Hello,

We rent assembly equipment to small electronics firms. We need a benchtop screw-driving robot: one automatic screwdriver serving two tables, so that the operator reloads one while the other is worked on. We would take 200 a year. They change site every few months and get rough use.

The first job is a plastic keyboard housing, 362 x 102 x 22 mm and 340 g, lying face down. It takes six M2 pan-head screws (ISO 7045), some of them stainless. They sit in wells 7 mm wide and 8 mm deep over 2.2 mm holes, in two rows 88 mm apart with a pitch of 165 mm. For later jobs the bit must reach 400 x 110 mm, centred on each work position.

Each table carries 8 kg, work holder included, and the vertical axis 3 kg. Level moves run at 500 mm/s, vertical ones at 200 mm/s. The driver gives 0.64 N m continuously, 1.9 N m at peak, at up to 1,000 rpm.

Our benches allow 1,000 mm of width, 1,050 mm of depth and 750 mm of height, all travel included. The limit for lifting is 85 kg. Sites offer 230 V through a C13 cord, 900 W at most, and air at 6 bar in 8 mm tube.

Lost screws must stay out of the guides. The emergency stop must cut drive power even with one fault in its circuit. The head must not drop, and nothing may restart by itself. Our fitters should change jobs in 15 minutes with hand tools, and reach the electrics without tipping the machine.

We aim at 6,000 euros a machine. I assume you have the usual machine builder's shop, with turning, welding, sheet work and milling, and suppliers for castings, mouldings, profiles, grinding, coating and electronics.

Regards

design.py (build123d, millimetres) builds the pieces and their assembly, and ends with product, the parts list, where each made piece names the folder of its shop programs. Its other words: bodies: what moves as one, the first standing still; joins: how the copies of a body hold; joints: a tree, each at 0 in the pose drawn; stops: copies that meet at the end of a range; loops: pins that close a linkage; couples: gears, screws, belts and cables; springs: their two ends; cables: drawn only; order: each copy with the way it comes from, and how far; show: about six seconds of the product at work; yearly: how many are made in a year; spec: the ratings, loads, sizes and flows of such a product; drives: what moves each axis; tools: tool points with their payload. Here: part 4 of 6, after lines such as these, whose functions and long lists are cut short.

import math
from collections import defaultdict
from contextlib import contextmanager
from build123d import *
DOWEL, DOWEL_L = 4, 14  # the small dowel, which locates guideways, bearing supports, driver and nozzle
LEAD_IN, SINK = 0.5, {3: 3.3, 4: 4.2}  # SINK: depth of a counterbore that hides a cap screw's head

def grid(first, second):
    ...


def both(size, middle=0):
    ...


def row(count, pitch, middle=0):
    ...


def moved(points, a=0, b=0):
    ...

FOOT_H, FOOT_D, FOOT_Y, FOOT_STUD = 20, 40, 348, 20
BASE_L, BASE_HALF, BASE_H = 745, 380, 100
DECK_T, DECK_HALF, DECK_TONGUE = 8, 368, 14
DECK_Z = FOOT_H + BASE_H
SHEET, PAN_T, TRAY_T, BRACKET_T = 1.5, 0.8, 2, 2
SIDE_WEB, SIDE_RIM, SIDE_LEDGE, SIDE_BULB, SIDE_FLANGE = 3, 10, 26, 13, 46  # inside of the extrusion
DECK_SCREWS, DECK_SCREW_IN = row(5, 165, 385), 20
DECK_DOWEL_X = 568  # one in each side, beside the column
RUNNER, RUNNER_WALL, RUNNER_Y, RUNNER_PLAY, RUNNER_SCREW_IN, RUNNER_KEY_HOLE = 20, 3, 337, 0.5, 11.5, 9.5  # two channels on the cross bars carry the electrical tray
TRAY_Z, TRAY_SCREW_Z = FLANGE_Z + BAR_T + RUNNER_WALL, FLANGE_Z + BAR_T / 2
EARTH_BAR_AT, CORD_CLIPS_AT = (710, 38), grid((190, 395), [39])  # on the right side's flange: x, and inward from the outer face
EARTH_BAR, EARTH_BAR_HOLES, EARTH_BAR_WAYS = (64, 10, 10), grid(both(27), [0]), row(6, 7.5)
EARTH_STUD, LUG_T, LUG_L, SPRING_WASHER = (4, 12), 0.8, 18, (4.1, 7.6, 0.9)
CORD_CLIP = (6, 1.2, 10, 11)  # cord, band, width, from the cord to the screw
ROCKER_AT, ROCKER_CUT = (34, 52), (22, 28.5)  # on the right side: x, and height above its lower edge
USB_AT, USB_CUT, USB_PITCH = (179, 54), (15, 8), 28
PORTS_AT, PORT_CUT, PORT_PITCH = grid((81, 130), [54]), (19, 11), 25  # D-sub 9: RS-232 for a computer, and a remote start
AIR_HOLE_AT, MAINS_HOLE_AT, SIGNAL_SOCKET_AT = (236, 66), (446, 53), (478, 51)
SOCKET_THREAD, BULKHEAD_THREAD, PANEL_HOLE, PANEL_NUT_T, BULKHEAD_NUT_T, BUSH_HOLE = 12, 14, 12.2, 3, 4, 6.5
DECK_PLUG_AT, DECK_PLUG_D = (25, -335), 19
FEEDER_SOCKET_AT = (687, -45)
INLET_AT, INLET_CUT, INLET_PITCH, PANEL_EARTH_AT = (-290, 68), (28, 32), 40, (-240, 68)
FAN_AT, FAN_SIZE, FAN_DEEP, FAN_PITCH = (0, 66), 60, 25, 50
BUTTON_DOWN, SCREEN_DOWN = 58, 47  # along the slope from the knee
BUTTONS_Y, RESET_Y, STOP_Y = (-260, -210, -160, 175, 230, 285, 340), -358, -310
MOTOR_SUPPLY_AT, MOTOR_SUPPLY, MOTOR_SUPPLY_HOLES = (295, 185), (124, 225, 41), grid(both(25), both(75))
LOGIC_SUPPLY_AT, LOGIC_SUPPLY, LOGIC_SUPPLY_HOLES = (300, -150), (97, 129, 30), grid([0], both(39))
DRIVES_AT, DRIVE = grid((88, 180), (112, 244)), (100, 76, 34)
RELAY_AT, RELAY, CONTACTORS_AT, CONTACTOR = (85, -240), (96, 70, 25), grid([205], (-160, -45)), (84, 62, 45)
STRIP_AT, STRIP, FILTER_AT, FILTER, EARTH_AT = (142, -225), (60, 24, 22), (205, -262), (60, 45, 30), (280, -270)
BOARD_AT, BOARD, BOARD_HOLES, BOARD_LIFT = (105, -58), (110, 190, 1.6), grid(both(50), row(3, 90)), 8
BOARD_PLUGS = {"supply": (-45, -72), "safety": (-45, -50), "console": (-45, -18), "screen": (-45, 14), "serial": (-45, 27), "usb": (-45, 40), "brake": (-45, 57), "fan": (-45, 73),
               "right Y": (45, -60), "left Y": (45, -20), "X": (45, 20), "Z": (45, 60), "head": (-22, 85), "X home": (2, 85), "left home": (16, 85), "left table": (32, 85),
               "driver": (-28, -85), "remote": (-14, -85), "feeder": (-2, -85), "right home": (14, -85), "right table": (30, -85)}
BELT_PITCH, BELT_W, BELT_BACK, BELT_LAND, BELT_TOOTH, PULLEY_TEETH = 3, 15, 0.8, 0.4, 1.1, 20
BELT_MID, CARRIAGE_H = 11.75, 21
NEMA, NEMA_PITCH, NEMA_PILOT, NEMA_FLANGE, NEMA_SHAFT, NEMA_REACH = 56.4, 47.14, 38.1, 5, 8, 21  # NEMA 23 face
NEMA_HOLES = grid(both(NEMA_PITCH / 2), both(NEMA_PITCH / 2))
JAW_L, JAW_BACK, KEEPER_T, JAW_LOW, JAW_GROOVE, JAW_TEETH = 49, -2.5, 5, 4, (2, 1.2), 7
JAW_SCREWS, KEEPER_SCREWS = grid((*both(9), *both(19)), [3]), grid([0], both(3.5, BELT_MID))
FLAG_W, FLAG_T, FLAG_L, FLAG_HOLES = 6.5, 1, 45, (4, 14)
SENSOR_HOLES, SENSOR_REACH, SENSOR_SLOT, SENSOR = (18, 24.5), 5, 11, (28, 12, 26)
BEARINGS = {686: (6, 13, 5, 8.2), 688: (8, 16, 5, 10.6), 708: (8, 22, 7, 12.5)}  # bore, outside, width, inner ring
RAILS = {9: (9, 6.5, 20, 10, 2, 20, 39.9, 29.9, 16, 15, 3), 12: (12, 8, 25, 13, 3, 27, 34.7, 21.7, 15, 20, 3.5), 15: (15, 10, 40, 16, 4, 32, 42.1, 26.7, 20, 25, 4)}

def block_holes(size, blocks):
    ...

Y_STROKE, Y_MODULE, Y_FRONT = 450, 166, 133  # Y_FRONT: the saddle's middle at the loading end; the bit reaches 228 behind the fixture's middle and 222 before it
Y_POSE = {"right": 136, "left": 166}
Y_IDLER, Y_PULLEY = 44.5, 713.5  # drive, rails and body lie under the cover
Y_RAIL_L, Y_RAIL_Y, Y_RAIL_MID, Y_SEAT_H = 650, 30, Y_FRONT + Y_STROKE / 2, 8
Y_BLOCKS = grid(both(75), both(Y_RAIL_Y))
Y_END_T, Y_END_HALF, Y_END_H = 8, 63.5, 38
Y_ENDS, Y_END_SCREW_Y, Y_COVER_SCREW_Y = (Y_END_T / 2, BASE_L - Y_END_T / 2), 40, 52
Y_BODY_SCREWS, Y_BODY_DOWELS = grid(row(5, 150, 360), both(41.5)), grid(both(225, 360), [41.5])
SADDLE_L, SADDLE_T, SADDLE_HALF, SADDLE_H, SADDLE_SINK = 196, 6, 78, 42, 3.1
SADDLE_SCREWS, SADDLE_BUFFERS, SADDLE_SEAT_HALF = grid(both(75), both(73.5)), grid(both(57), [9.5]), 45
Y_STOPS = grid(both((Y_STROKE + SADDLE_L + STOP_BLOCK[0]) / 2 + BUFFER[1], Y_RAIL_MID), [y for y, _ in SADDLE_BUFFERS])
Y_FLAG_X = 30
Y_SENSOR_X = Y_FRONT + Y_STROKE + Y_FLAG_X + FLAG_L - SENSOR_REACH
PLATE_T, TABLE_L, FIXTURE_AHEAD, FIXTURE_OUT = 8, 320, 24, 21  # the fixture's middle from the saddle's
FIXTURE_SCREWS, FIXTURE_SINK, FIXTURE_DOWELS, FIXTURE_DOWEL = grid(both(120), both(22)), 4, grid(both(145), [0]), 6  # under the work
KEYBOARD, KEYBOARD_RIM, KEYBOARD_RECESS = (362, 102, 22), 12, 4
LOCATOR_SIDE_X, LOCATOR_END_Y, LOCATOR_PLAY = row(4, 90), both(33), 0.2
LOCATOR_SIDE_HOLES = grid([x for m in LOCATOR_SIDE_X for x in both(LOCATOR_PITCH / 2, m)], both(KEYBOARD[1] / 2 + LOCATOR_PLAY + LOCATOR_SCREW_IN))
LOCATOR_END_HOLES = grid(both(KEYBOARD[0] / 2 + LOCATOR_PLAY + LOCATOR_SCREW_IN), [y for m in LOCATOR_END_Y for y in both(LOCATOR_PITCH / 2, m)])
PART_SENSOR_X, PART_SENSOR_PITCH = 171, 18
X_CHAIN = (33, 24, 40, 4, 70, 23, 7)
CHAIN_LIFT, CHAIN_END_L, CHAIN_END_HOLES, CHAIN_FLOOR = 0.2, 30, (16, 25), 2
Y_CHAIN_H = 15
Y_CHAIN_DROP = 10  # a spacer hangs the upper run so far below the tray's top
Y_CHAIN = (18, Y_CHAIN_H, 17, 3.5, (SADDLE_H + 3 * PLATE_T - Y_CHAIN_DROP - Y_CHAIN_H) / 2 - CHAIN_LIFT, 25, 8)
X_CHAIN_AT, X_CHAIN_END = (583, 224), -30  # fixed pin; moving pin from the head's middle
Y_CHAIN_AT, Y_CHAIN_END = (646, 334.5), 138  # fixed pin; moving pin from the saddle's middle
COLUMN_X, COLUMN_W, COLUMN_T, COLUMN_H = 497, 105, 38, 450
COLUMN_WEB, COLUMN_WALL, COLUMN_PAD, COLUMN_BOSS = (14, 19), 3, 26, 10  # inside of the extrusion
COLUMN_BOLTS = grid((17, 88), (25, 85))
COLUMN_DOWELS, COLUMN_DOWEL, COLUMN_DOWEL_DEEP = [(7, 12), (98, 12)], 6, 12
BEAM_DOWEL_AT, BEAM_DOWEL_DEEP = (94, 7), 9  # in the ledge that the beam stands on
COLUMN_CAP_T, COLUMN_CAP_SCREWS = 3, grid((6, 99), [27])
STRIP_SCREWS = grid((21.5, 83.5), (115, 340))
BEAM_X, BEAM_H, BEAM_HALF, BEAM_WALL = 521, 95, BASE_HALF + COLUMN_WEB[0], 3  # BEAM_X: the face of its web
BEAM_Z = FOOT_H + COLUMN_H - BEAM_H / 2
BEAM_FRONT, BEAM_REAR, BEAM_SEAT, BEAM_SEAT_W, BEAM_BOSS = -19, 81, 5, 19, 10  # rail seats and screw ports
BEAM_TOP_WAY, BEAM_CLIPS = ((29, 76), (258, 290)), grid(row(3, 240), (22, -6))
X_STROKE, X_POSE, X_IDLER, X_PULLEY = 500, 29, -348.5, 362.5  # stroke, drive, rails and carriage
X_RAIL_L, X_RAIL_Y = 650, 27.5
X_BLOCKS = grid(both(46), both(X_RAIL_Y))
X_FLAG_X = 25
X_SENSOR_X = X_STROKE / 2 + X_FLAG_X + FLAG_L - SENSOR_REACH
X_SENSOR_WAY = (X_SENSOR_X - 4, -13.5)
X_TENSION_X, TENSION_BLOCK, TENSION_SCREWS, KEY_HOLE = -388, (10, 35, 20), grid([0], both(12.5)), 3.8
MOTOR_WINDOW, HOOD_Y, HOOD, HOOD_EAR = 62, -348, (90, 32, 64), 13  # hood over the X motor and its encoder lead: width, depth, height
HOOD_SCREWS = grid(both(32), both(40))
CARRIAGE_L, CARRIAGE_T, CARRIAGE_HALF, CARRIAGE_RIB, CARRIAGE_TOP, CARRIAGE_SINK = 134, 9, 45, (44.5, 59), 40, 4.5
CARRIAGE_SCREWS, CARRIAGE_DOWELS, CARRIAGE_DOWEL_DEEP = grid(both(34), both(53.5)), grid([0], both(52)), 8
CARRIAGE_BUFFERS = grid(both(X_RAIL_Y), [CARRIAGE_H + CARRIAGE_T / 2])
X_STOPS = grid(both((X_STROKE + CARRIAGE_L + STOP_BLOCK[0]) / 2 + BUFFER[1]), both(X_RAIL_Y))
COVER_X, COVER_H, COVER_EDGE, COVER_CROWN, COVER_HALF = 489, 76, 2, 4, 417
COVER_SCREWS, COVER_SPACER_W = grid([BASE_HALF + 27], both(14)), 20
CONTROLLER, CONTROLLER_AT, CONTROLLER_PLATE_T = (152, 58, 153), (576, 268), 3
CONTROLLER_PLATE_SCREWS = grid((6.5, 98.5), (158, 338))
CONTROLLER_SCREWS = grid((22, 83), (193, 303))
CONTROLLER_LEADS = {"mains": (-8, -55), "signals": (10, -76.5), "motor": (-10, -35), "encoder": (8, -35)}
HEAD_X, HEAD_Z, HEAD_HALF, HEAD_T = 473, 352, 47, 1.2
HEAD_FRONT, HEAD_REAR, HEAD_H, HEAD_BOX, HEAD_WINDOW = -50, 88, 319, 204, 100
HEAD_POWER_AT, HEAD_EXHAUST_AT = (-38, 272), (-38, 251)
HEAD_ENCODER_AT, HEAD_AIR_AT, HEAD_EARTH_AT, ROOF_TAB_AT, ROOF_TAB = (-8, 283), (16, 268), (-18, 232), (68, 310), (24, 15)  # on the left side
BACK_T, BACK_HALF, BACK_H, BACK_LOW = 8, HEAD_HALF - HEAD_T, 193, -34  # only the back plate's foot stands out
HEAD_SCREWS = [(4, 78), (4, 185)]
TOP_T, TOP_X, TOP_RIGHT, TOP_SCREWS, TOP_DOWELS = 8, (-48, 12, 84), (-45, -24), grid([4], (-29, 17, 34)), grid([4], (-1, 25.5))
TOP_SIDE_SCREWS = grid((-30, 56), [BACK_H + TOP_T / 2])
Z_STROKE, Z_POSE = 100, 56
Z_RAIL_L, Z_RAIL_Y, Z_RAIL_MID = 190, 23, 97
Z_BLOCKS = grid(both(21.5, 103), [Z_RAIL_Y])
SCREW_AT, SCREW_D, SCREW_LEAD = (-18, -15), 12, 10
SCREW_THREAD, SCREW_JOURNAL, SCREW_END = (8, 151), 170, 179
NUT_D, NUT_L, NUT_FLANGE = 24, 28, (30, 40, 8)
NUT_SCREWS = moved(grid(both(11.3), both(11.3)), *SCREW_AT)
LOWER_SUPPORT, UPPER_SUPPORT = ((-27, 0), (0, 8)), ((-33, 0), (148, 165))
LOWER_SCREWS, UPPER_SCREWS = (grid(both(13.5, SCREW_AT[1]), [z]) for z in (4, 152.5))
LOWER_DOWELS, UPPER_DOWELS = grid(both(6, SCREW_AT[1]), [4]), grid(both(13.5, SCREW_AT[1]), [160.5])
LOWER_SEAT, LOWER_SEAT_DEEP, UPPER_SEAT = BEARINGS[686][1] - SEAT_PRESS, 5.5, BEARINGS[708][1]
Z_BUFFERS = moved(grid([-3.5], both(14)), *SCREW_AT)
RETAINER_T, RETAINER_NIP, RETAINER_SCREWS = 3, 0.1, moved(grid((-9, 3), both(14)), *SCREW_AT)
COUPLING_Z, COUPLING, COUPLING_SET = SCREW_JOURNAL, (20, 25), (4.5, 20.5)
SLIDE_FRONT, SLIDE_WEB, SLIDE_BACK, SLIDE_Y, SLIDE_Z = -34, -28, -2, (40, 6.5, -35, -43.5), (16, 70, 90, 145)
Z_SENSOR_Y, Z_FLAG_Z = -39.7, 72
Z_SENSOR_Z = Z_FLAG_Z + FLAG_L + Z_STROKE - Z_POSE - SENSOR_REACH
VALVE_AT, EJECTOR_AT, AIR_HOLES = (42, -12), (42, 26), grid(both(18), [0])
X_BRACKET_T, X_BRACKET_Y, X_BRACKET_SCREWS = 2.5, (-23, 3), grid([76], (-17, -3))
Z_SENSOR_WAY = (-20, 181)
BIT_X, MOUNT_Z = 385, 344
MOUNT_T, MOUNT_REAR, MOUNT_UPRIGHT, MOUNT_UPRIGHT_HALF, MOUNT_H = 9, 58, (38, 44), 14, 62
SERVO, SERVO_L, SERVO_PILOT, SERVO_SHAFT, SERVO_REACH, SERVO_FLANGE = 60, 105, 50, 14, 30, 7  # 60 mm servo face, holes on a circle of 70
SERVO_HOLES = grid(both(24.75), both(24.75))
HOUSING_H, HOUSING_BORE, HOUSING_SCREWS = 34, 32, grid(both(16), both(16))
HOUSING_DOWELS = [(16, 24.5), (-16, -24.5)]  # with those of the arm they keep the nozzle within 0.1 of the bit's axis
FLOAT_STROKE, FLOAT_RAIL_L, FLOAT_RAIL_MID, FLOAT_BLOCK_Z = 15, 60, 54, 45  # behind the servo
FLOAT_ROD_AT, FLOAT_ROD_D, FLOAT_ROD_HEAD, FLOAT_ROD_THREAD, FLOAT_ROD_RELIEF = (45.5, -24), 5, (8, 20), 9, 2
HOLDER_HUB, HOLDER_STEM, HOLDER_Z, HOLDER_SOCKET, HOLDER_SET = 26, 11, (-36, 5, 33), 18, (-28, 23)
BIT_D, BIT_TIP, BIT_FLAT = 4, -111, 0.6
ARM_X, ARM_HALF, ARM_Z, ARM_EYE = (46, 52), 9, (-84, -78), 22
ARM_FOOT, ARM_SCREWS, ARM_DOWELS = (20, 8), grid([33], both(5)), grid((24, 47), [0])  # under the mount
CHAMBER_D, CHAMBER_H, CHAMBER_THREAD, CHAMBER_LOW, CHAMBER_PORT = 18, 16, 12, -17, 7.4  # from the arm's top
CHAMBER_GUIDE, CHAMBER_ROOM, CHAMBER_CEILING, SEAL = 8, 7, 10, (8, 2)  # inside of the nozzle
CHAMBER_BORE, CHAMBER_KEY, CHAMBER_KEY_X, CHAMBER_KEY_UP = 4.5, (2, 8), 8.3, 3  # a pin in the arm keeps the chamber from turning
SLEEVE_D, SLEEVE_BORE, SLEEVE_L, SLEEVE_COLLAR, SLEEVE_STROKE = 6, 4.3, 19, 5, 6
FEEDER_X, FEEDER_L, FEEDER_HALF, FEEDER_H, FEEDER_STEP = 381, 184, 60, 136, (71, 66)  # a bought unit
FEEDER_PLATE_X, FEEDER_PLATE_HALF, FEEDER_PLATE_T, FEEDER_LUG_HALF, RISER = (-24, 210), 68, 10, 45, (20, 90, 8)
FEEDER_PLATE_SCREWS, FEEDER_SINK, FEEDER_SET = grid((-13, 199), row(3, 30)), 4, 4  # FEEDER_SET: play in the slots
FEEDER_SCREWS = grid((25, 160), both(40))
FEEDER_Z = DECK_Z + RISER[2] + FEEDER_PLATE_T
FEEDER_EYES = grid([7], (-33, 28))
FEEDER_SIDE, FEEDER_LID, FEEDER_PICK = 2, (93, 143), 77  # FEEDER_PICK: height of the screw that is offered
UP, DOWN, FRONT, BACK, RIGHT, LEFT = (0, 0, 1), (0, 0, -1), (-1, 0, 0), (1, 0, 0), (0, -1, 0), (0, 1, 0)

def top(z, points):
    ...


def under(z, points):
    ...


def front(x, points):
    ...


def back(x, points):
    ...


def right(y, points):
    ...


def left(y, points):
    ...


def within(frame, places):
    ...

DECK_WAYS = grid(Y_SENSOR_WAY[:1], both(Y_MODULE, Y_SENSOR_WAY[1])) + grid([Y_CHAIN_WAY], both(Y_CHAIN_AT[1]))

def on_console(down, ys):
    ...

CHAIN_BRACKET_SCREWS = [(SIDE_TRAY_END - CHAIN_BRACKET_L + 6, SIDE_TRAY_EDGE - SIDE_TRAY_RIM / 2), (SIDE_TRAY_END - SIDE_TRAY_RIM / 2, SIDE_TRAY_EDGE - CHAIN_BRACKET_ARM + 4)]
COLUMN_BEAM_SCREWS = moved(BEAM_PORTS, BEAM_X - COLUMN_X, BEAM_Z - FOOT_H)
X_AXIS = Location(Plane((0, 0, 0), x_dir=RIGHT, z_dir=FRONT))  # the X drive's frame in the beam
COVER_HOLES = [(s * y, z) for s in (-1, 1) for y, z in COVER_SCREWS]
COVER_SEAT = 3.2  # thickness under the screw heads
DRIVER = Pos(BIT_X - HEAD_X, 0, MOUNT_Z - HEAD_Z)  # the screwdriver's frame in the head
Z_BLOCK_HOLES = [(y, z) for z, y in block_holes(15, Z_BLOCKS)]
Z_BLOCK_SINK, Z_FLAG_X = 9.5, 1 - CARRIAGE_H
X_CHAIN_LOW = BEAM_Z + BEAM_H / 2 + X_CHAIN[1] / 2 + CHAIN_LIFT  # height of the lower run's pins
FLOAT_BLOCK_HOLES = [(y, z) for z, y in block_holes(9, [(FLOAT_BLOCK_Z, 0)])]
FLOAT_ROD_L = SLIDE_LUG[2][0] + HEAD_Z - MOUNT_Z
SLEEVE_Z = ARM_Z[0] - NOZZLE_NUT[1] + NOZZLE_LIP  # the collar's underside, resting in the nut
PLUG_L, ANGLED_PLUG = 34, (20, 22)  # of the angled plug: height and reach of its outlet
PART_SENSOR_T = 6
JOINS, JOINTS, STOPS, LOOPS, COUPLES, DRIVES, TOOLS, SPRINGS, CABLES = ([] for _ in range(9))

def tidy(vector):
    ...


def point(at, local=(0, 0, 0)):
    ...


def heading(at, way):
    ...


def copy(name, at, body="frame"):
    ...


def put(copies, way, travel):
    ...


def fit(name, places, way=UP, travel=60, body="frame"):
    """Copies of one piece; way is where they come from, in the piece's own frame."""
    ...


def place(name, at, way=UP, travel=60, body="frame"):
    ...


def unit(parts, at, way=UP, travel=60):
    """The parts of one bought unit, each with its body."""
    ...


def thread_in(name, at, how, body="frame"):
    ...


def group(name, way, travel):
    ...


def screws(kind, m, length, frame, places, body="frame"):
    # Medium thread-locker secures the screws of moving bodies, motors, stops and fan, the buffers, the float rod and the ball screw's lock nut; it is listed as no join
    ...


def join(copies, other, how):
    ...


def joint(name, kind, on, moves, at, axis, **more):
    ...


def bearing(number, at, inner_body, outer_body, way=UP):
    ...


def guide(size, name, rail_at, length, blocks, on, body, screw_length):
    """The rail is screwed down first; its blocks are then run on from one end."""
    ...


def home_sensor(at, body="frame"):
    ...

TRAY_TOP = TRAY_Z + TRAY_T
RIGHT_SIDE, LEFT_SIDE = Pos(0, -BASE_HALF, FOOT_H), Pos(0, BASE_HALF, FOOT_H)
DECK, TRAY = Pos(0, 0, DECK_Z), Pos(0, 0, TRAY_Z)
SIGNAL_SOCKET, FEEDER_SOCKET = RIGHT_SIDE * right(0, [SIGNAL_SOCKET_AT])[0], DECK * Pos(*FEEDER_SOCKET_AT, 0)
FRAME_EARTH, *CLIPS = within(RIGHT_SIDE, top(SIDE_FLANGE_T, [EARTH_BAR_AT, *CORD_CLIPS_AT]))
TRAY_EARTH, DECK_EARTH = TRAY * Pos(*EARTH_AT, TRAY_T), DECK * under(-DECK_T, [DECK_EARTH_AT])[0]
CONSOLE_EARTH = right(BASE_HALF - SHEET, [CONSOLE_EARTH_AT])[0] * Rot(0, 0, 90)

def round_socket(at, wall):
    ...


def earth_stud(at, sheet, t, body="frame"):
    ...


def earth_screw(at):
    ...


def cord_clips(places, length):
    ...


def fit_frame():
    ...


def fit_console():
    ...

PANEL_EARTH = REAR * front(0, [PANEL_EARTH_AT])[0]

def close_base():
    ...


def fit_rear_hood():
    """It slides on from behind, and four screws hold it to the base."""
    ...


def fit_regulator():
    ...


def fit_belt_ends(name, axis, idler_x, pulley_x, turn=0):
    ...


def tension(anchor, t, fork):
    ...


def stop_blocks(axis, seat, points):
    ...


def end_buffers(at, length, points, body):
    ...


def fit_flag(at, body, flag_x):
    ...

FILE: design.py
def fit_belt(name, belt_name, fork, at, body, wheels, sense):
    """With the fork let back, the belt is led round both wheels and its ends are lifted clear and clamped; the carriage is then set onto the clamp."""
    belt = thread_in(belt_name, fork * Pos(0, 0, BELT_MID), "threaded")
    with group(f"{name} clamp", heading(at, UP), 40):
        place("Belt jaw", at, body=body)
        keeper = place("Belt keeper", at, LEFT, 20, body)
        screws("Button", 3, 10, at, right(JAW_BACK, KEEPER_SCREWS), body)
    COUPLES.append({"follows": f"{name} rotor", "drive": name, "ratio": -sense * 360 / (PULLEY_TEETH * BELT_PITCH), "between": [wheels[0], keeper], "belt": belt})
    COUPLES.append({"follows": f"{name} idler", "drive": f"{name} rotor", "between": [wheels[1], wheels[0]], "belt": belt})


def slide(name, on, body, at, axis, travel, low_stop, high_stop):
    joint(name, "slide", on, body, at, axis, range=list(travel))
    STOPS.extend({"joint": name, "at": end, "between": list(pair)} for end, pair in zip(travel, (low_stop, high_stop)))


# ---------------------------------------------------------------- drag chains
def chain_pins(chain, end):
    """The pins lie one pitch apart on two straight runs and a half circle; the last one is at x = end."""
    pitch, r, count = chain[0], chain[4], chain[5]

    def walk(bend):
        def at(s):
            angle = min(max((s - bend) / r, 0), math.pi)
            return min(s, bend) + r * math.sin(angle) - max(s - bend - math.pi * r, 0), r - r * math.cos(angle)

        lengths = [0]
        for _ in range(count):
            step = pitch
            for _ in range(8):
                step *= pitch / math.dist(at(lengths[-1]), at(lengths[-1] + step))
            lengths.append(lengths[-1] + step)
        return [at(s) for s in lengths]

    bend = count * pitch / 2
    for _ in range(14):
        bend += (end - walk(bend)[-1][0]) / 2
    return walk(bend)


def chain_slopes(chain, end):
    pins = chain_pins(chain, end)
    return [abs(math.degrees(math.atan2(b[1] - a[1], b[0] - a[0]))) for a, b in zip(pins, pins[1:])]


def chain_bends(chain, end):
    slopes = chain_slopes(chain, end)
    return [b - a for a, b in zip([0, *slopes], slopes)]


CHAINS = {}


def fit_chain(name, prefix, chain, start, end, body):
    # The chain is bought whole, and its links are sprung over each other's pins
    pitch, height, _, _, r, _, lying = chain
    place(f"{prefix} chain fixed end", start)
    screws("Button", 3, 8, start, top(CHAIN_FLOOR - height / 2 - CHAIN_LIFT, [(-x, 0) for x in CHAIN_END_HOLES]))
    pins, most, links, axis = chain_pins(chain, end), 2 * math.degrees(math.asin(pitch / 2 / r)), [], heading(start, RIGHT)
    for k, ((x, z), slope, bend) in enumerate(zip(pins, chain_slopes(chain, end), chain_bends(chain, end))):
        at, link = start * Pos(x, 0, z) * Rot(0, -slope, 0), "frame" if k < lying else f"{name} link {k + 1}"
        thread_in(f"{prefix} chain link", at, "opened", link)
        if k >= lying:
            joint(link, "hinge", links[-1][0], link, point(at), axis, range=[round(-bend - (0.01 if k == lying else 2), 2), round(most - bend + 4, 2)], limp=True)
        links.append((link, at))
    LOOPS.append({"between": [links[-1][0], body], "at": point(start, (pins[-1][0], 0, pins[-1][1])), "axis": axis})
    CHAINS[name] = (chain, end, links)


def fit_moving_end(prefix, chain, at, sheet, body, length=8):
    floor = -chain[1] / 2 - CHAIN_LIFT
    place(f"{prefix} chain moving end", at, body=body)
    screws("Button", 3, length, at, under(floor - sheet, grid(CHAIN_END_HOLES, [0])), body)
    fit("Nut M3", within(at, top(floor + CHAIN_FLOOR, grid(CHAIN_END_HOLES, [0]))), body=body)


# ---------------------------------------------------------------- Y axes
SIDES = {"right": -1, "left": 1}
Y_CHAIN_LOW = DECK_Z + Y_CHAIN[1] / 2 + CHAIN_LIFT

def fixture_frame(side):
    """Under the adapter plate; its y points outward."""
    sign = SIDES[side]
    return Pos(Y_POSE[side] + FIXTURE_AHEAD, sign * (Y_MODULE + FIXTURE_OUT), DECK_Z + SADDLE_H + PLATE_T) * Rot(0, 0, 90 - 90 * sign)


def fit_y_axis(side, deck):
    name, body, pose = f"{side} Y", f"{side} table", Y_POSE[side]
    axis = DECK * Pos(0, SIDES[side] * Y_MODULE, 0)
    at, seat = axis * Pos(pose, 0, 0), CARRIAGE_H + SADDLE_T - SADDLE_SINK
    fork = axis * Pos(Y_IDLER, 0, 0)
    join(fit("Dowel 4x14", within(axis, top(-DECK_T, Y_BODY_DOWELS))), deck, "press")
    place("Y body", axis)
    screws("Cap", 5, 16, axis, under(-DECK_T, Y_BODY_SCREWS))
    for y in both(Y_RAIL_Y):
        guide(12, "Y", axis * Pos(Y_RAIL_MID, y, Y_SEAT_H), Y_RAIL_L, [pose + x - Y_RAIL_MID for x, _ in Y_BLOCKS[::2]], "frame", body, 10)
    stops = stop_blocks(axis, 0, Y_STOPS)
    wheels = fit_belt_ends(name, axis, Y_IDLER, Y_PULLEY, 90 * SIDES[side])
    ends = [axis * Pos(x, 0, 0) * Rot(0, 0, turn) for x, turn in zip(Y_ENDS, (0, 180))]
    fit("Y end block", ends)
    screws("Cap", 4, 16, axis, under(-DECK_T, grid(Y_ENDS, both(Y_END_SCREW_Y))))
    home_sensor(axis * Pos(Y_SENSOR_X, 0, 0))
    fit_belt(name, f"{side.title()} Y belt", fork, at, body, wheels, 1)
    with group(f"{side} saddle", UP, 60):
        place("Saddle", at, body=body)
        buffers = end_buffers(at, SADDLE_L, SADDLE_BUFFERS, body)
        fit_flag(at, body, Y_FLAG_X)
    screws("Cap", 3, 6, at, top(seat, block_holes(12, Y_BLOCKS)), body)
    screws("Cap", 3, 10, at, top(seat, JAW_SCREWS), body)
    tension(ends[0], Y_END_T, fork)
    place("Y cover", axis)
    screws("Button", 3, 8, axis, top(Y_END_H + SHEET, grid(Y_ENDS, both(Y_COVER_SCREW_Y))))
    slide(name, "frame", body, point(at, (0, -Y_RAIL_Y, CARRIAGE_H)), BACK, (Y_FRONT - pose, Y_FRONT + Y_STROKE - pose), *zip(buffers[::2], stops[::2]))


def fit_table(side):
    body, sign, fixture = f"{side} table", SIDES[side], fixture_frame(side)
    table, face = Pos(Y_POSE[side] + FIXTURE_AHEAD, sign * Y_MODULE, DECK_Z + SADDLE_H), fixture * Pos(0, 0, PLATE_T)
    plate = place("Table plate", table, body=body)
    screws("Countersunk", 5, 16, table, top(PLATE_T, moved(SADDLE_SCREWS, -FIXTURE_AHEAD)), body)
    join(fit("Dowel 6x20", within(table, top(0, FIXTURE_DOWELS)), body=body), plate, "press")
    place("Adapter plate", fixture, travel=40, body=body)
    with group(f"{side} fixture", UP, 40):
        nest = place("Fixture plate", face, body=body)
        reach = [size / 2 + LOCATOR_PLAY for size in KEYBOARD[:2]]
        spots = [(turn, x, reach[1]) for turn in (0, 180) for x in LOCATOR_SIDE_X] + [(turn, y, reach[0]) for turn in (90, 270) for y in LOCATOR_END_Y]
        fit("Locating block", [face * Rot(0, 0, turn) * Pos(along, out, PLATE_T) for turn, along, out in spots], body=body)
        screws("Countersunk", 4, 16, face, under(0, LOCATOR_SIDE_HOLES), body)
        screws("Button", 4, 16, face, under(0, LOCATOR_END_HOLES), body)
        fit("Part sensor", within(face, under(0, grid(both(PART_SENSOR_X), [0]))), body=body)
        screws("Button", 3, 12, face, under(-PART_SENSOR_T, grid(both(PART_SENSOR_X), both(PART_SENSOR_PITCH / 2))), body)
    screws("Cap", 4, 20, table, top(3 * PLATE_T - FIXTURE_SINK, FIXTURE_SCREWS), body)
    with group(f"{side} chain bracket", UP, 30):
        place("Y chain bracket", face * Pos(0, 0, PLATE_T + SHEET / 2) * Rot(0, 90 - 90 * sign, 0), body=body)
        end = Pos(Y_POSE[side] + Y_CHAIN_END, sign * Y_CHAIN_AT[1], Y_CHAIN_LOW + 2 * Y_CHAIN[4]) * Rot(180, 0, 0)
        place("Y chain spacer", end * Pos(0, 0, -Y_CHAIN_H / 2 - CHAIN_LIFT - Y_CHAIN_DROP), body=body)
        fit_moving_end("Y", Y_CHAIN, end, SHEET + Y_CHAIN_DROP, body, 16)
    screws("Button", 3, 8, face, top(PLATE_T + SHEET, [(sign * x, y) for x, y in CHAIN_BRACKET_SCREWS]), body)
    join([place("Keyboard", face * Pos(0, 0, PLATE_T), body=body)], nest, "rests")
    start = Pos(Y_CHAIN_AT[0], sign * Y_CHAIN_AT[1], Y_CHAIN_LOW) * Rot(0, 0, 180)
    fit_chain(f"{side} Y", "Y", Y_CHAIN, start, Y_CHAIN_AT[0] - Y_POSE[side] - Y_CHAIN_END, body)
    TOOLS.append({"on": plate, "at": point(table, (0, 0, PLATE_T)), "payload_kg": 8})


def fit_deck():
    for side, sign in SIDES.items():
        join([place("Dowel 6x20", DECK * Pos(DECK_DOWEL_X, sign * (BASE_HALF - DECK_SCREW_IN), -20))], f"{side.title()} side-1", "press")
    with group("deck", UP, 120):
        deck = place("Deck", DECK)
        join(fit("Cable bush", within(DECK, top(0, DECK_WAYS))), deck, "snap")
        for side in SIDES:
            fit_y_axis(side, deck)
        round_socket(FEEDER_SOCKET, DECK_T)
        earth_screw(DECK_EARTH)
        join([place("Hole plug", DECK * Pos(*DECK_PLUG_AT, 0))], deck, "snap")
    screws("Countersunk", 5, 20, DECK, top(0, grid(DECK_SCREWS, both(BASE_HALF - DECK_SCREW_IN))))


FEEDER = Pos(FEEDER_X, 0, FEEDER_Z)


def fit_feeder():
    fit("Feeder riser", top(DECK_Z, [(FEEDER_X + x, 0) for x, _ in FEEDER_PLATE_SCREWS[::3]]), travel=20)
    with group("feeder", UP, 160):
        parts = [copy(name, FEEDER) for name in ("Feeder", "Feeder lid", "Feeder escapement")]
        parts += [copy("Feeder side", FEEDER * Pos(0, y, 0)) for y in both(FEEDER_HALF - FEEDER_SIDE / 2)]
        put(parts + [copy("Feeder eye", FEEDER * at) for at in top(FEEDER_STEP[1], FEEDER_EYES)], UP, 60)
        place("Feeder plate", FEEDER, DOWN)
        screws("Countersunk", 4, 16, FEEDER, under(-FEEDER_PLATE_T, FEEDER_SCREWS))
    screws("Cap", 4, 20, FEEDER, top(-FEEDER_SINK, FEEDER_PLATE_SCREWS))


# ---------------------------------------------------------------- bridge
BEAM = Pos(BEAM_X, 0, BEAM_Z)
REAR_CLIPS = [at * Rot(0, 0, 90) for at in within(BEAM, back(BEAM_REAR, BEAM_CLIPS))]
CARRIAGE = BEAM * X_AXIS * Pos(-X_POSE, 0, 0)
CONTROLLER_BOX = Pos(CONTROLLER_AT[0], -BASE_HALF - COLUMN_T - CONTROLLER_PLATE_T - CONTROLLER[1] / 2, CONTROLLER_AT[1])


def fit_x_axis():
    axis, body, seat = BEAM * X_AXIS, "carriage", CARRIAGE_H + CARRIAGE_T - CARRIAGE_SINK
    beam = place("Beam", BEAM)
    cord_clips(REAR_CLIPS, 6)
    join([place("Cable bush", axis * Pos(*X_SENSOR_WAY, 0))], beam, "snap")
    for y in both(X_RAIL_Y):
        guide(15, "X", axis * Pos(0, y, BEAM_SEAT), X_RAIL_L, [x - X_POSE for x, _ in X_BLOCKS[::2]], "frame", body, 12)
    stops = stop_blocks(axis, BEAM_SEAT, X_STOPS)
    wheels = fit_belt_ends("X", axis, X_IDLER, X_PULLEY)
    anchor, fork = axis * Pos(X_TENSION_X, 0, 0), axis * Pos(X_IDLER, 0, 0)
    place("Tension block", anchor)
    screws("Cap", 4, 30, anchor, top(TENSION_BLOCK[2], TENSION_SCREWS))
    home_sensor(axis * Pos(X_SENSOR_X, 0, 0))
    fit_belt("X", "X belt", fork, CARRIAGE, body, wheels, -1)
    with group("carriage", FRONT, 60):
        carriage = place("X carriage", CARRIAGE, body=body)
        buffers = end_buffers(CARRIAGE, CARRIAGE_L, CARRIAGE_BUFFERS, body)
        fit_flag(CARRIAGE, body, X_FLAG_X)
        join(fit("Dowel 4x14", within(CARRIAGE, top(CARRIAGE_TOP - CARRIAGE_DOWEL_DEEP, CARRIAGE_DOWELS)), body=body), carriage, "press")
    screws("Cap", 3, 8, CARRIAGE, top(seat, block_holes(15, X_BLOCKS)), body)
    screws("Cap", 3, 12, CARRIAGE, top(seat, JAW_SCREWS), body)
    tension(anchor, TENSION_BLOCK[0], fork)
    hood = BEAM * Pos(BEAM_REAR, HOOD_Y, 0)
    place("Motor hood", hood, BACK)
    screws("Button", 3, 5, hood, back(SHEET, HOOD_SCREWS))
    high, low = zip(buffers[::2], stops[::2])
    slide("X", "frame", body, point(CARRIAGE, (0, X_RAIL_Y, CARRIAGE_H)), LEFT, both(X_STROKE / 2, -X_POSE), low, high)


def fit_bridge():
    posts = []
    for side, sign in SIDES.items():
        at, outer = Pos(COLUMN_X, sign * BASE_HALF, FOOT_H), left if sign > 0 else right
        join(fit("Dowel 6x20", within(at, outer(-sign * COLUMN_DOWEL_DEEP, COLUMN_DOWELS))), f"{side.title()} side-1", "press")
        post = place(f"{side.title()} column", at, (0, sign, 0))
        screws("Cap", 8, 30, at, outer(sign * COLUMN_WEB[1], COLUMN_BOLTS))
        join([place("Dowel 4x14", at * Pos(BEAM_DOWEL_AT[0], sign * BEAM_DOWEL_AT[1], COLUMN_H - BEAM_H - BEAM_DOWEL_DEEP), travel=110)], post, "press")
        middle = at * Pos(COLUMN_W / 2, 0, 0) * Rot(0, 0, 90 - 90 * sign)
        place("Column strip", middle, RIGHT, 20)
        screws("Countersunk", 3, 8, middle, right(0, moved(STRIP_SCREWS, -COLUMN_W / 2)))
        posts.append((at, middle, outer(sign * COLUMN_WEB[1], COLUMN_BEAM_SCREWS)))
    with group("X axis", UP, 130):
        fit_x_axis()
    for at, middle, seats in posts:
        screws("Cap", 5, 16, at, seats)
        place("Column cap", middle * Pos(0, 0, COLUMN_H))
        screws("Countersunk", 3, 8, middle, top(COLUMN_H + COLUMN_CAP_T, moved(COLUMN_CAP_SCREWS, -COLUMN_W / 2)))
    cover = Pos(COVER_X, 0, BEAM_Z)
    fit("Cover spacer", within(cover, top(0, grid([(COLUMN_X - COVER_X) / 2], both(COVER_SCREWS[0][0])))), FRONT)
    place("Beam cover", cover, FRONT)
    screws("Button", 4, 20, cover, front(-COVER_SEAT, COVER_HOLES))
    bracket = Pos(COLUMN_X, -BASE_HALF - COLUMN_T, FOOT_H)
    with group("controller", RIGHT, 40):
        unit({"Driver controller": "frame", "Driver controller glass": "frame"}, CONTROLLER_BOX)
        place("Controller bracket", bracket, LEFT)
        screws("Countersunk", 3, 8, bracket, left(0, CONTROLLER_SCREWS))
    screws("Button", 4, 10, bracket, right(-CONTROLLER_PLATE_T, CONTROLLER_PLATE_SCREWS))


# ---------------------------------------------------------------- head
HEAD = Pos(HEAD_X, X_POSE, HEAD_Z)
BIT = HEAD * DRIVER
Z_MOTOR = HEAD * under(BACK_H + TOP_T, [SCREW_AT])[0] * Rot(0, 0, 180)
SERVO_AT = BIT * Pos(0, 0, MOUNT_T + HOUSING_H) * Rot(0, 180, 0)
CHAMBER = BIT * Pos(0, 0, ARM_Z[1])
HEAD_EARTH = HEAD * right(BACK_HALF, [HEAD_EARTH_AT])[0]
Z_THRUST, Z_SPEED = 340, 200  # 0.6 N m running torque on a lead of 10, in N; mm/s


def fit_z_axis():
    on, body, rotor = "carriage", "Z slide", "Z rotor"
    axis = HEAD * Pos(*SCREW_AT, 0)
    spine = place("Z back plate", HEAD, body=on)
    join([place("Cable bush", HEAD * front(0, [Z_SENSOR_WAY])[0], body=on)], spine, "snap")
    guide(15, "Z", HEAD * front(0, [(Z_RAIL_Y, Z_RAIL_MID)])[0], Z_RAIL_L, [z - Z_RAIL_MID for z, _ in Z_BLOCKS], on, body, 12)
    with group("Z slide", FRONT, 60):
        carrier = place("Z slide", HEAD, body=body)
        screw, nut = put([copy("Ball screw", axis, rotor), copy("Ball nut", axis * Pos(0, 0, SLIDE_Z[2]), body)], UP, 150)
        screws("Cap", 4, 16, HEAD, top(SLIDE_Z[2] + NUT_FLANGE[2], NUT_SCREWS), body)
        flag_at = HEAD * front(Z_FLAG_X, [(Z_SENSOR_Y, Z_FLAG_Z)])[0]
        place("Home flag", flag_at * Pos(0, 0, FLAG_T), body=body)
        screws("Button", 3, 6, flag_at, top(FLAG_T, grid(FLAG_HOLES, [0])), body)
        rail = HEAD * front(SLIDE_FRONT, [(0, FLOAT_RAIL_MID + MOUNT_Z - HEAD_Z)])[0]
        guide(9, "Float", rail, FLOAT_RAIL_L, [FLOAT_BLOCK_Z - FLOAT_RAIL_MID], body, "driver", 8)
    screws("Cap", 3, 12, HEAD, front(SLIDE_FRONT + Z_BLOCK_SINK, Z_BLOCK_HOLES), body)
    with group("lower support", DOWN, 30):
        lower = place("Lower support", HEAD, body=on)
        inner, outer = bearing(686, axis * Pos(0, 0, LOWER_SUPPORT[1][1] - LOWER_SEAT_DEEP), rotor, on)
        low = fit("Z buffer", within(HEAD, top(LOWER_SUPPORT[1][1], Z_BUFFERS)), body=on)
    JOINS.extend([[outer, lower, "press"], [inner, screw, "press"]])  # the bearing's play takes the screw's growth
    with group("upper support", UP, 60):
        place("Upper support", HEAD, body=on)
        high = fit("Z buffer", within(HEAD, under(UPPER_SUPPORT[1][0], Z_BUFFERS)), body=on)
    join(fit("Dowel 4x14", within(HEAD, back(BACK_T - DOWEL_L, LOWER_DOWELS + UPPER_DOWELS)), body=on), spine, "press")
    screws("Cap", 4, 16, HEAD, back(BACK_T, LOWER_SCREWS + UPPER_SCREWS), on)
    seat = UPPER_SUPPORT[1][1]
    for z in (SCREW_THREAD[1], seat - BEARINGS[708][2]):
        bearing(708, axis * Pos(0, 0, z), rotor, on)
    place("Bearing shim", axis * Pos(0, 0, seat), body=rotor)
    place("Lock nut M8x1", axis * Pos(0, 0, seat + 1), body=rotor)
    place("Bearing retainer", HEAD * Pos(0, 0, seat), body=on)
    screws("Button", 3, 8, HEAD, top(seat + RETAINER_T, RETAINER_SCREWS), on)
    home_sensor(HEAD * front(0, [(Z_SENSOR_Y, Z_SENSOR_Z)])[0], on)
    place("Coupling", axis * Pos(0, 0, COUPLING_Z), body=rotor)
    roof = HEAD * Pos(0, 0, BACK_H)
    join(fit("Dowel 4x14", within(roof, top(-DOWEL_L / 2, TOP_DOWELS)), body=on), spine, "press")
    place("Z top plate", roof, body=on)
    screws("Cap", 4, 12, roof, top(TOP_T - SINK[4], TOP_SCREWS), on)
    by = unit({"Z motor": on, "Z motor shaft": rotor}, Z_MOTOR, DOWN)
    screws("Cap", 4, 12, Z_MOTOR, under(-NEMA_FLANGE, NEMA_HOLES), on)
    screws("Set", 4, 6, axis * Pos(0, 0, COUPLING_Z), front(-8.5, [(0, COUPLING_SET[0])]) + front(-9.5, [(0, COUPLING_SET[1])]), rotor)
    for name, at in (("Air valve", VALVE_AT), ("Ejector", EJECTOR_AT)):
        place(name, roof * Pos(*at, TOP_T), body=on)
        screws("Button", 3, 10, roof, top(TOP_T + 3, moved(AIR_HOLES, *at)), on)
    with group("X chain bracket", UP, 30):
        place("X chain bracket", HEAD, body=on)
        fit_moving_end("X", X_CHAIN, Pos(X_CHAIN_AT[0], X_POSE + X_CHAIN_END, X_CHAIN_LOW + 2 * X_CHAIN[4]) * Rot(0, 0, 90), X_BRACKET_T, on)
    screws("Button", 4, 10, roof, top(TOP_T + X_BRACKET_T, X_BRACKET_SCREWS), on)
    slide("Z", on, body, point(HEAD, (-RAILS[15][3], Z_RAIL_Y, Z_RAIL_MID)), UP, (-Z_POSE, Z_STROKE - Z_POSE), (carrier, low[0]), (nut, high[0]))
    joint(rotor, "hinge", on, rotor, point(axis, (0, 0, seat)), UP)
    COUPLES.append({"follows": rotor, "drive": "Z", "ratio": -360 / SCREW_LEAD, "between": [screw, nut], "unit": True})
    DRIVES.append({"joint": "Z", "by": by, "rated": Z_THRUST, "peak": 2 * Z_THRUST, "speed": Z_SPEED, "brake": True})
    TOOLS.append({"on": carrier, "at": point(BIT, (0, 0, BIT_TIP)), "payload_kg": 3})
    return carrier


def fit_driver(carrier):
    body = "driver"
    with group("driver mount", FRONT, 80):
        mount = place("Driver mount", BIT, body=body)
        join(fit("Dowel 4x14", within(BIT, top(0, HOUSING_DOWELS)), body=body), mount, "press")
        with group("nozzle arm", DOWN, 40):
            arm = place("Nozzle arm", BIT, body=body)
            join(fit("Dowel 4x14", within(BIT, top(-DOWEL_L / 2, ARM_DOWELS)), body=body), arm, "press")
            join([place("Dowel 2x8", CHAMBER * Pos(CHAMBER_KEY_X, 0, CHAMBER_KEY_UP - CHAMBER_KEY[1]), travel=30, body=body)], arm, "press")
        screws("Cap", 4, 12, BIT, top(MOUNT_T - SINK[4], ARM_SCREWS), body)
    screws("Cap", 3, 5, BIT, front(MOUNT_UPRIGHT[0] + SINK[3], FLOAT_BLOCK_HOLES), body)
    rod_at = BIT * Pos(*FLOAT_ROD_AT, 0)
    float_spring = place("Float spring", rod_at * Pos(0, 0, MOUNT_T), RIGHT, 40, body)
    rod = place("Float rod", rod_at, DOWN, 100, "Z slide")
    place("Driver housing", BIT * Pos(0, 0, MOUNT_T), UP, 60, body)
    screws("Cap", 4, 12, BIT, under(SINK[4], HOUSING_SCREWS), body)
    with group("servo", UP, 100):
        by = unit({"Servo": body, "Servo shaft": "spindle"}, SERVO_AT)
        place("Bit holder", BIT, DOWN, body="spindle")
        screws("Set", 5, 6, BIT, left(SERVO_SHAFT / 2 + 5, [(0, HOLDER_SET[1])]), "spindle")
    screws("Cap", 5, 16, SERVO_AT, under(-SERVO_FLANGE, SERVO_HOLES), body)
    with group("chamber", UP, 20):
        chamber = place("Vacuum chamber", CHAMBER, body=body)
        join([place("Bit seal", CHAMBER * Pos(0, 0, CHAMBER_H - SEAL[1]), body=body)], chamber, "press")
        place("Nozzle fitting", CHAMBER * left(CHAMBER_D / 2 - 1, [(0, CHAMBER_PORT)])[0], body=body)
    place("Bit", BIT, DOWN, 100, "spindle")
    screws("Set", 3, 4, BIT, left(BIT_D / 2 - BIT_FLAT + 4, [(0, HOLDER_SET[0])]), "spindle")
    sleeve_at = BIT * Pos(0, 0, SLEEVE_Z)
    sleeve_spring = place("Sleeve spring", sleeve_at * Pos(0, 0, SLEEVE_COLLAR), DOWN, 40, body)
    sleeve = place("Nozzle sleeve", sleeve_at, DOWN, 30, "sleeve")
    nut = place("Nozzle nut", BIT * Pos(0, 0, ARM_Z[0]), DOWN, 40, body)
    slide("float", "Z slide", body, point(BIT, (MOUNT_UPRIGHT[1], 0, FLOAT_BLOCK_Z)), UP, (0, FLOAT_STROKE), (mount, rod), (mount, carrier))
    slide("sleeve", body, "sleeve", point(sleeve_at), UP, (0, SLEEVE_STROKE), (sleeve, nut), (sleeve, chamber))
    joint("spindle", "hinge", body, "spindle", point(SERVO_AT), DOWN)
    DRIVES.append({"joint": "spindle", "by": by, "rated": 0.64, "peak": 1.9, "speed": 6000})
    SPRINGS.append({"copy": float_spring, "from": [body, point(rod_at, (0, 0, MOUNT_T))], "to": ["Z slide", point(rod_at, (0, 0, FLOAT_ROD_L))]})
    SPRINGS.append({"copy": sleeve_spring, "from": ["sleeve", point(sleeve_at, (0, 0, SLEEVE_COLLAR))], "to": [body, point(CHAMBER, (0, 0, CHAMBER_CEILING))]})


POWER_SOCKET, ENCODER_SOCKET, AIR_ELBOW, EXHAUST = within(HEAD, left(HEAD_HALF, [HEAD_POWER_AT, HEAD_ENCODER_AT, HEAD_AIR_AT, HEAD_EXHAUST_AT]))


def fit_head():
    body = "carriage"
    with group("head", FRONT, 200):
        fit_driver(fit_z_axis())
    screws("Cap", 4, 25, CARRIAGE, under(CARRIAGE_H, CARRIAGE_SCREWS), body)
    with group("head side", LEFT, 40):
        earth_stud(HEAD_EARTH, place("Left head side", HEAD * Pos(0, BACK_HALF, 0), body=body), HEAD_T, body)
        for name, at in (("Power", POWER_SOCKET), ("Encoder", ENCODER_SOCKET)):
            place(f"{name} socket", at, body=body)
            place("Panel nut M12", at * Pos(0, 0, -HEAD_T - PANEL_NUT_T), DOWN, 14, body)
            place(f"{name} plug", at, body=body)
        for at in (AIR_ELBOW, EXHAUST * Rot(0, 0, -90)):
            place("Air elbow", at, body=body)
            place("Air elbow nut", at * Pos(0, 0, -HEAD_T - BULKHEAD_NUT_T), DOWN, 14, body)
    screws("Button", 3, 6, HEAD, left(HEAD_HALF, HEAD_SCREWS + TOP_SIDE_SCREWS), body)
    with group("head cover", UP, HEAD_H + 20):  # no lead or tube is fixed to it: three screws free it
        roof = place("Head roof", HEAD, body=body)
        join([place("Clinch nut M3", HEAD * right(BACK_HALF - HEAD_T, [ROOF_TAB_AT])[0], travel=20, body=body)], roof, "press")
        cover, side = place("Head cover", HEAD, FRONT, body=body), place("Right head side", HEAD * Pos(0, -HEAD_HALF, 0), RIGHT, body=body)
        join([roof, side], cover, "weld")  # stitch-welded from inside
        join([side], roof, "weld")
    screws("Button", 3, 6, HEAD, right(-HEAD_HALF, HEAD_SCREWS) + left(HEAD_HALF, [ROOF_TAB_AT]), body)
    fit_chain("X", "X", X_CHAIN, Pos(*X_CHAIN_AT, X_CHAIN_LOW) * Rot(0, 0, -90), X_CHAIN_AT[1] - X_POSE - X_CHAIN_END, body)


fit_frame()
fit_deck()
fit_feeder()
fit_bridge()
fit_head()
for table_side in SIDES:
    fit_table(table_side)
fit_regulator()
close_base()
fit_rear_hood()
fit_console()


# ================================================================ cables and tubes
def laid(body, *corners, r=18):
    """Straight runs with a bend at each corner."""
    corners = [Vector(p) for p in corners]
    ways = [(b - a).normalized() for a, b in zip(corners, corners[1:])]
    rooms = [(b - a).length * (0.9 if k in (0, len(ways) - 1) else 0.48) for k, (a, b) in enumerate(zip(corners, corners[1:]))]
    stations = [(corners[0], ways[0])]
    for corner, before, after, *room in zip(corners[1:], ways, ways[1:], rooms, rooms[1:]):
        stations += [(corner - before * min(r, *room), before), (corner + after * min(r, *room), after)]
    return [[body, tidy(p), tidy(way)] for p, way in [*stations, (corners[-1], ways[-1])]]


def hung(body, *points):
    """A free curve through the points."""
    points = [Vector(p) for p in points]
    return [[body, tidy(p), tidy((points[min(k + 1, len(points) - 1)] - points[max(k - 1, 0)]).normalized())] for k, p in enumerate(points)]


def in_chain(name, across=0, inward=0):
    chain, _, links = CHAINS[name]
    return [[body, point(at, (chain[0] / 2, across, inward)), heading(at, BACK)] for body, at in links[chain[6] - 1:]]


def cable(d, *runs, finish="black rubber"):
    CABLES.append({"d": d, "finish": finish, "through": [station for run in runs for station in run]})


def tied(body, at, way, name="Small cable tie"):
    """A tie round a bundle that hangs in an upright plane; its y runs across that plane, and its z to the left of the way."""
    frame = Location(Plane(at, x_dir=way, z_dir=Vector(way).cross(Vector(LEFT))))
    thread_in(name, frame, "tied", body)
    return frame


def through(body, tie, across, up=0):
    return [[body, point(tie, (along, across, up)), heading(tie, BACK)] for along in both(2)]


def rise(terminal, z):
    return [terminal, (*terminal[:2], z)]


def link(d, start, end, z, finish="black rubber"):
    cable(d, laid("frame", *rise(start, z), *rise(end, z)[::-1]), finish=finish)


def terminal(at, size, y):
    return (at[0] - size[1] / 2 + 3, at[1] + y, TRAY_TOP + size[2] - 6)


def supply_terminal(at, size, x):
    return (at[0] + x, at[1] - size[1] / 2 + 9, TRAY_TOP + 20)


def plug(name):
    return (BOARD_AT[0] + BOARD_PLUGS[name][0], BOARD_AT[1] + BOARD_PLUGS[name][1], TRAY_Z + BOARD_LIFT + BOARD[2])


def into_lug(at, lead=14):
    return [point(at, (LUG_L + reach, 0, 2.5)) for reach in (lead, 0)]


def in_head(*points):
    return [point(HEAD, p) for p in points]


DRIVE_OF = dict(zip(("right Y", "left Y", "X", "Z"), DRIVES_AT))
LOW_RUN, HIGH_RUN, SIDE_RUN, TUBE, EARTH = 92, 100, RUNNER_Y + 8, "clear", "green plastic"
LOOM_PITCH, LOOM_X, LOOM_Y = 6.5, (250, 410, 490, 560), (20, -220)
LOOM = [(across, HIGH_RUN - LOOM_PITCH * level) for across in row(5, LOOM_PITCH) for level in range(5)]


def off_the_tray(start):
    """Every lead to the frame lies in a loop behind the tray, with 480 of slack: the tray is wired on the bench, and then slid in."""
    (across, z), (x0, x1, x2, x3), (near, far) = LOOM.pop(), LOOM_X, LOOM_Y
    return [*start, (x0 - 30, near + across, HIGH_RUN), (x0 + 50, near + across, z), (x1 + across, near + across, z), (x1 + across, far + across, z),
            (x2 - across, far + across, z), (x2 - across, near + across, z), (x3 + across, near + across, z)]


def from_tray(terminal, *rest):
    loop = off_the_tray(rise(terminal, HIGH_RUN))
    return [*loop, *rest]


def along_the_side(terminal, z, *rest):
    """From the loop to the right side, and forward along it."""
    loop = from_tray(terminal)
    return [*loop, (loop[-1][0], -SIDE_RUN + 30, z), *rest]


def to_console(terminal, y, *rest):
    """With a fold over the tray, so that the console can be laid aside."""
    return [*rise(terminal, HIGH_RUN + 3), (190, terminal[1], HIGH_RUN + 3), (190, y, HIGH_RUN + 3), (30, y, HIGH_RUN + 3), *rest]


def through_clip(clip, *alongs):
    return [point(clip, (along, -CORD_CLIP[3], CORD_CLIP[0] / 2 + CORD_CLIP[1])) for along in alongs]


def from_earth_bar(way):
    return [point(FRAME_EARTH, (EARTH_BAR_WAYS[way], out, EARTH_BAR[2] / 2)) for out in (0, 36)]

def wire_earth():
    x, (inlet_y, inlet_z) = EARTH_BAR_AT[0], INLET_AT
    cable(3, laid("frame", *from_earth_bar(2), (700, inlet_y, inlet_z + 7), (BASE_L + SHEET - 24, inlet_y, inlet_z + 7), r=10), finish=EARTH)
    lug = into_lug(PANEL_EARTH)
    cable(3, laid("frame", *from_earth_bar(5), (730, -255, 45), (715, lug[0][1], lug[0][2]), *lug, r=10), finish=EARTH)
    cable(3, laid("frame", *from_earth_bar(0), (x - 50, -250, 104), (x - 150, 0, 104), *into_lug(DECK_EARTH, 30)), finish=EARTH)
    lug = into_lug(TRAY_EARTH)[::-1]
    cable(3, laid("frame", *off_the_tray([*lug, (lug[1][0], -240, HIGH_RUN)]), (640, -240, 60), *from_earth_bar(1)[::-1]), finish=EARTH)
    fold = [(160, SIDE_RUN, 70), (20, SIDE_RUN, 70), (20, SIDE_RUN - 30, 70), (140, SIDE_RUN - 30, 70), (140, SIDE_RUN - 30, 92), (0, SIDE_RUN - 10, 92)]
    lug = into_lug(CONSOLE_EARTH, 10)
    cable(3, laid("frame", *from_earth_bar(3), (676, -240, 70), (676, 250, 70), (620, SIDE_RUN, 70), *fold, (lug[0][0], SIDE_RUN + 8, lug[0][2]), *lug, r=10), finish=EARTH)


def wire_mains():
    inlet_x, (inlet_y, inlet_z), rocker = BASE_L + SHEET - 24, INLET_AT, RIGHT_SIDE * right(0, [ROCKER_AT])[0]
    tabs = [point(rocker, (0, v, -26)) for v in (0, 10)]
    # A tie holds both leads together behind the rocker, so that neither can reach the console if it comes off its tab
    tie = tied("frame", (75, -SIDE_RUN + 12, tabs[0][2] + 5), FRONT)
    ends = [[point(tie, (along, 0, up)) for along in (-25, 22)] + [(tab[0], -SIDE_RUN + 12, tab[2]), tab] for up, tab in zip((3, -3), tabs)]
    cable(6, laid("frame", (inlet_x, inlet_y, inlet_z), (680, inlet_y, inlet_z), (630, -SIDE_RUN + 12, inlet_z), (130, -SIDE_RUN + 12, inlet_z), ends[0][1], *ends[0][2:]))
    cable(6, laid("frame", *along_the_side(terminal(FILTER_AT, FILTER, -15), 70, (500, -SIDE_RUN, 70), (300, -SIDE_RUN, 70), *through_clip(CLIPS[0], 40, -40), (120, -SIDE_RUN - 2, 70), *ends[1])))
    link(6, terminal(FILTER_AT, FILTER, 15), terminal(STRIP_AT, STRIP, -22), LOW_RUN)
    link(6, terminal(STRIP_AT, STRIP, -8), supply_terminal(LOGIC_SUPPLY_AT, LOGIC_SUPPLY, -28), HIGH_RUN)
    link(6, terminal(STRIP_AT, STRIP, 6), supply_terminal(MOTOR_SUPPLY_AT, MOTOR_SUPPLY, -30), HIGH_RUN + 3)
    first, second = CONTACTORS_AT
    link(6, terminal(STRIP_AT, STRIP, 20), terminal(first, CONTACTOR, -32), HIGH_RUN + 3)
    link(6, terminal(first, CONTACTOR, 32), terminal(second, CONTACTOR, -32), HIGH_RUN + 3)
    x, z = MAINS_HOLE_AT[0], FOOT_H + MAINS_HOLE_AT[1]
    lead = CONTROLLER_BOX * Pos(CONTROLLER[0] / 2 + 12, *CONTROLLER_LEADS["mains"])
    inside = along_the_side(terminal(second, CONTACTOR, -20), 80, (500, -SIDE_RUN, 80), (345, -SIDE_RUN, 80), *through_clip(CLIPS[1], -50, 30), (x, -SIDE_RUN + 3, z), (x, -BASE_HALF - 4, z))
    low, high = CONTROLLER_TIES
    cable(6, laid("frame", *inside), hung("frame", (x - 2, -405, z - 4), (455, -432, 55), (488, -448, 42)), through("frame", low, 0, 3), hung("frame", (595, -454, 52), (632, -454, 88)),
          through("frame", high, 0, 3), hung("frame", (678, -454, 176), point(lead, (22, 0, -14)), point(lead, (12, 0, -2)), point(lead)))


def wire_safety():
    first, second = CONTACTORS_AT
    link(5, supply_terminal(MOTOR_SUPPLY_AT, MOTOR_SUPPLY, 14), terminal(first, CONTACTOR, -12), HIGH_RUN + 3)
    link(5, terminal(first, CONTACTOR, 22), terminal(second, CONTACTOR, -8), HIGH_RUN + 3)
    for k, at in enumerate(DRIVES_AT):
        link(5, terminal(second, CONTACTOR, 16 + 6 * k), terminal(at, DRIVE, -12), HIGH_RUN + 3)
    for at, y in zip(CONTACTORS_AT, (26, 38)):
        link(4, terminal(RELAY_AT, RELAY, y), terminal(at, CONTACTOR, 4), HIGH_RUN)
    link(4, plug("safety"), terminal(RELAY_AT, RELAY, 12), LOW_RUN - 8)
    stop, reset = on_console(BUTTON_DOWN, [STOP_Y, RESET_Y])
    cable(4, laid("frame", *to_console(terminal(RELAY_AT, RELAY, -6), STOP_Y + 22, (15, STOP_Y + 20, 55), point(stop, (8, 10, -58)), point(stop, (8, 10, -47)))))
    tab = point(reset, (4.75, 0, -37))
    cable(2.5, laid("frame", *to_console(terminal(RELAY_AT, RELAY, -24), STOP_Y + 8, (12, STOP_Y - 12, 50), (tab[0] + 12, tab[1], tab[2] - 8), tab), r=10))


def wire_base():
    for name, at in DRIVE_OF.items():
        link(4, plug(name), terminal(at, DRIVE, -36), LOW_RUN)
    link(4, supply_terminal(LOGIC_SUPPLY_AT, LOGIC_SUPPLY, 24), plug("supply"), HIGH_RUN)
    cable(3, laid("frame", *from_tray(plug("fan"), (680, FAN_AT[0] + 26, FAN_AT[1] + 16), (BASE_L - FAN_DEEP, FAN_AT[0] + 26, FAN_AT[1] + 16))))
    for name, at, deep, z in (("usb", USB_AT, 26, 86), ("serial", PORTS_AT[1], 14, 90), ("remote", PORTS_AT[0], 14, 94)):
        port = RIGHT_SIDE * right(SIDE_WEB, [at])[0]
        cable(4, laid("frame", *along_the_side(plug(name), z, (at[0] + 30, -SIDE_RUN + 22, z), point(port, (0, 0, -deep - 24)), point(port, (0, 0, -deep))), r=12))
    screen = on_console(SCREEN_DOWN, [0])[0]
    cable(5, laid("frame", *to_console(plug("screen"), 0, (15, 0, 70), point(screen, (10, 0, -45)), point(screen, (10, 0, -28)))))
    loom = (5, 0, 50)
    cable(6, laid("frame", *to_console(plug("console"), -115, (20, -60, 60), loom)))
    for tab in [point(at, (4.75, 0, -37)) for at in on_console(BUTTON_DOWN, BUTTONS_Y)]:
        cable(2.5, laid("frame", loom, (loom[0], tab[1], loom[2]), (tab[0] + 12, tab[1], tab[2] - 8), tab, r=8))
    cable(5, laid("frame", *along_the_side(plug("driver"), 71, point(SIGNAL_SOCKET, (0, 0, -65)), point(SIGNAL_SOCKET, (0, 0, -12)))))
    lead, (low, high) = CONTROLLER_BOX * Pos(CONTROLLER[0] / 2 - 10, CONTROLLER_LEADS["signals"][0], -CONTROLLER[2] / 2 - 12), CONTROLLER_TIES
    cable(5, hung("frame", point(SIGNAL_SOCKET, (0, 0, PLUG_L)), point(SIGNAL_SOCKET, (1, -1, PLUG_L + 8)), (490, -440, 60), (508, -451, 49)), through("frame", low, 0, -3.4),
          hung("frame", (592, -454, 58), (627, -454, 92)), through("frame", high, 0, -3.4), hung("frame", point(lead, (4, -3, -16)), point(lead)))
    cable(4, laid("frame", *from_tray(plug("feeder"), point(FEEDER_SOCKET, (-40, 0, -45)), point(FEEDER_SOCKET, (0, 0, -45)), point(FEEDER_SOCKET, (0, 0, -12)))))
    y = FEEDER_SOCKET_AT[1]
    cable(5, hung("frame", point(FEEDER, (FEEDER_L + 10, y, 8)), (595, y, 143), (625, y + 4, 133), (660, y + 14, 134), (715, y + 14, 128), (746, y + 8, 134), (745, y + 3, 165), (723, y, 200),
                  (703, y, 213), (687, y, 198), point(FEEDER_SOCKET, (0, 0, PLUG_L + 12)), point(FEEDER_SOCKET, (0, 0, PLUG_L))))


def motor_leads(name, motor, leads):
    """Phases and encoder have a cable each: its diameter, its terminal on the drive, and its way into the motor."""
    return [(d, terminal(DRIVE_OF[name], DRIVE, y), [point(motor, (-NEMA / 2 - 2 - out, 0, -z)) for out in (22, 0)]) for d, y, z in zip((6, 5), (34, 14), leads)]


def into_sensor(axis, way, ahead):
    """Up through the plate beside the belt, over in an arch that stays below the guide blocks, and under the belt to the sensor."""
    x, y = way
    return [point(axis, p) for p in ((x, y, -20), (x, y, 6.5), (x + ahead / 2, y, 6.5), (x + ahead, y, 2), (x + ahead, math.copysign(SENSOR[1] / 2, y), 2))]
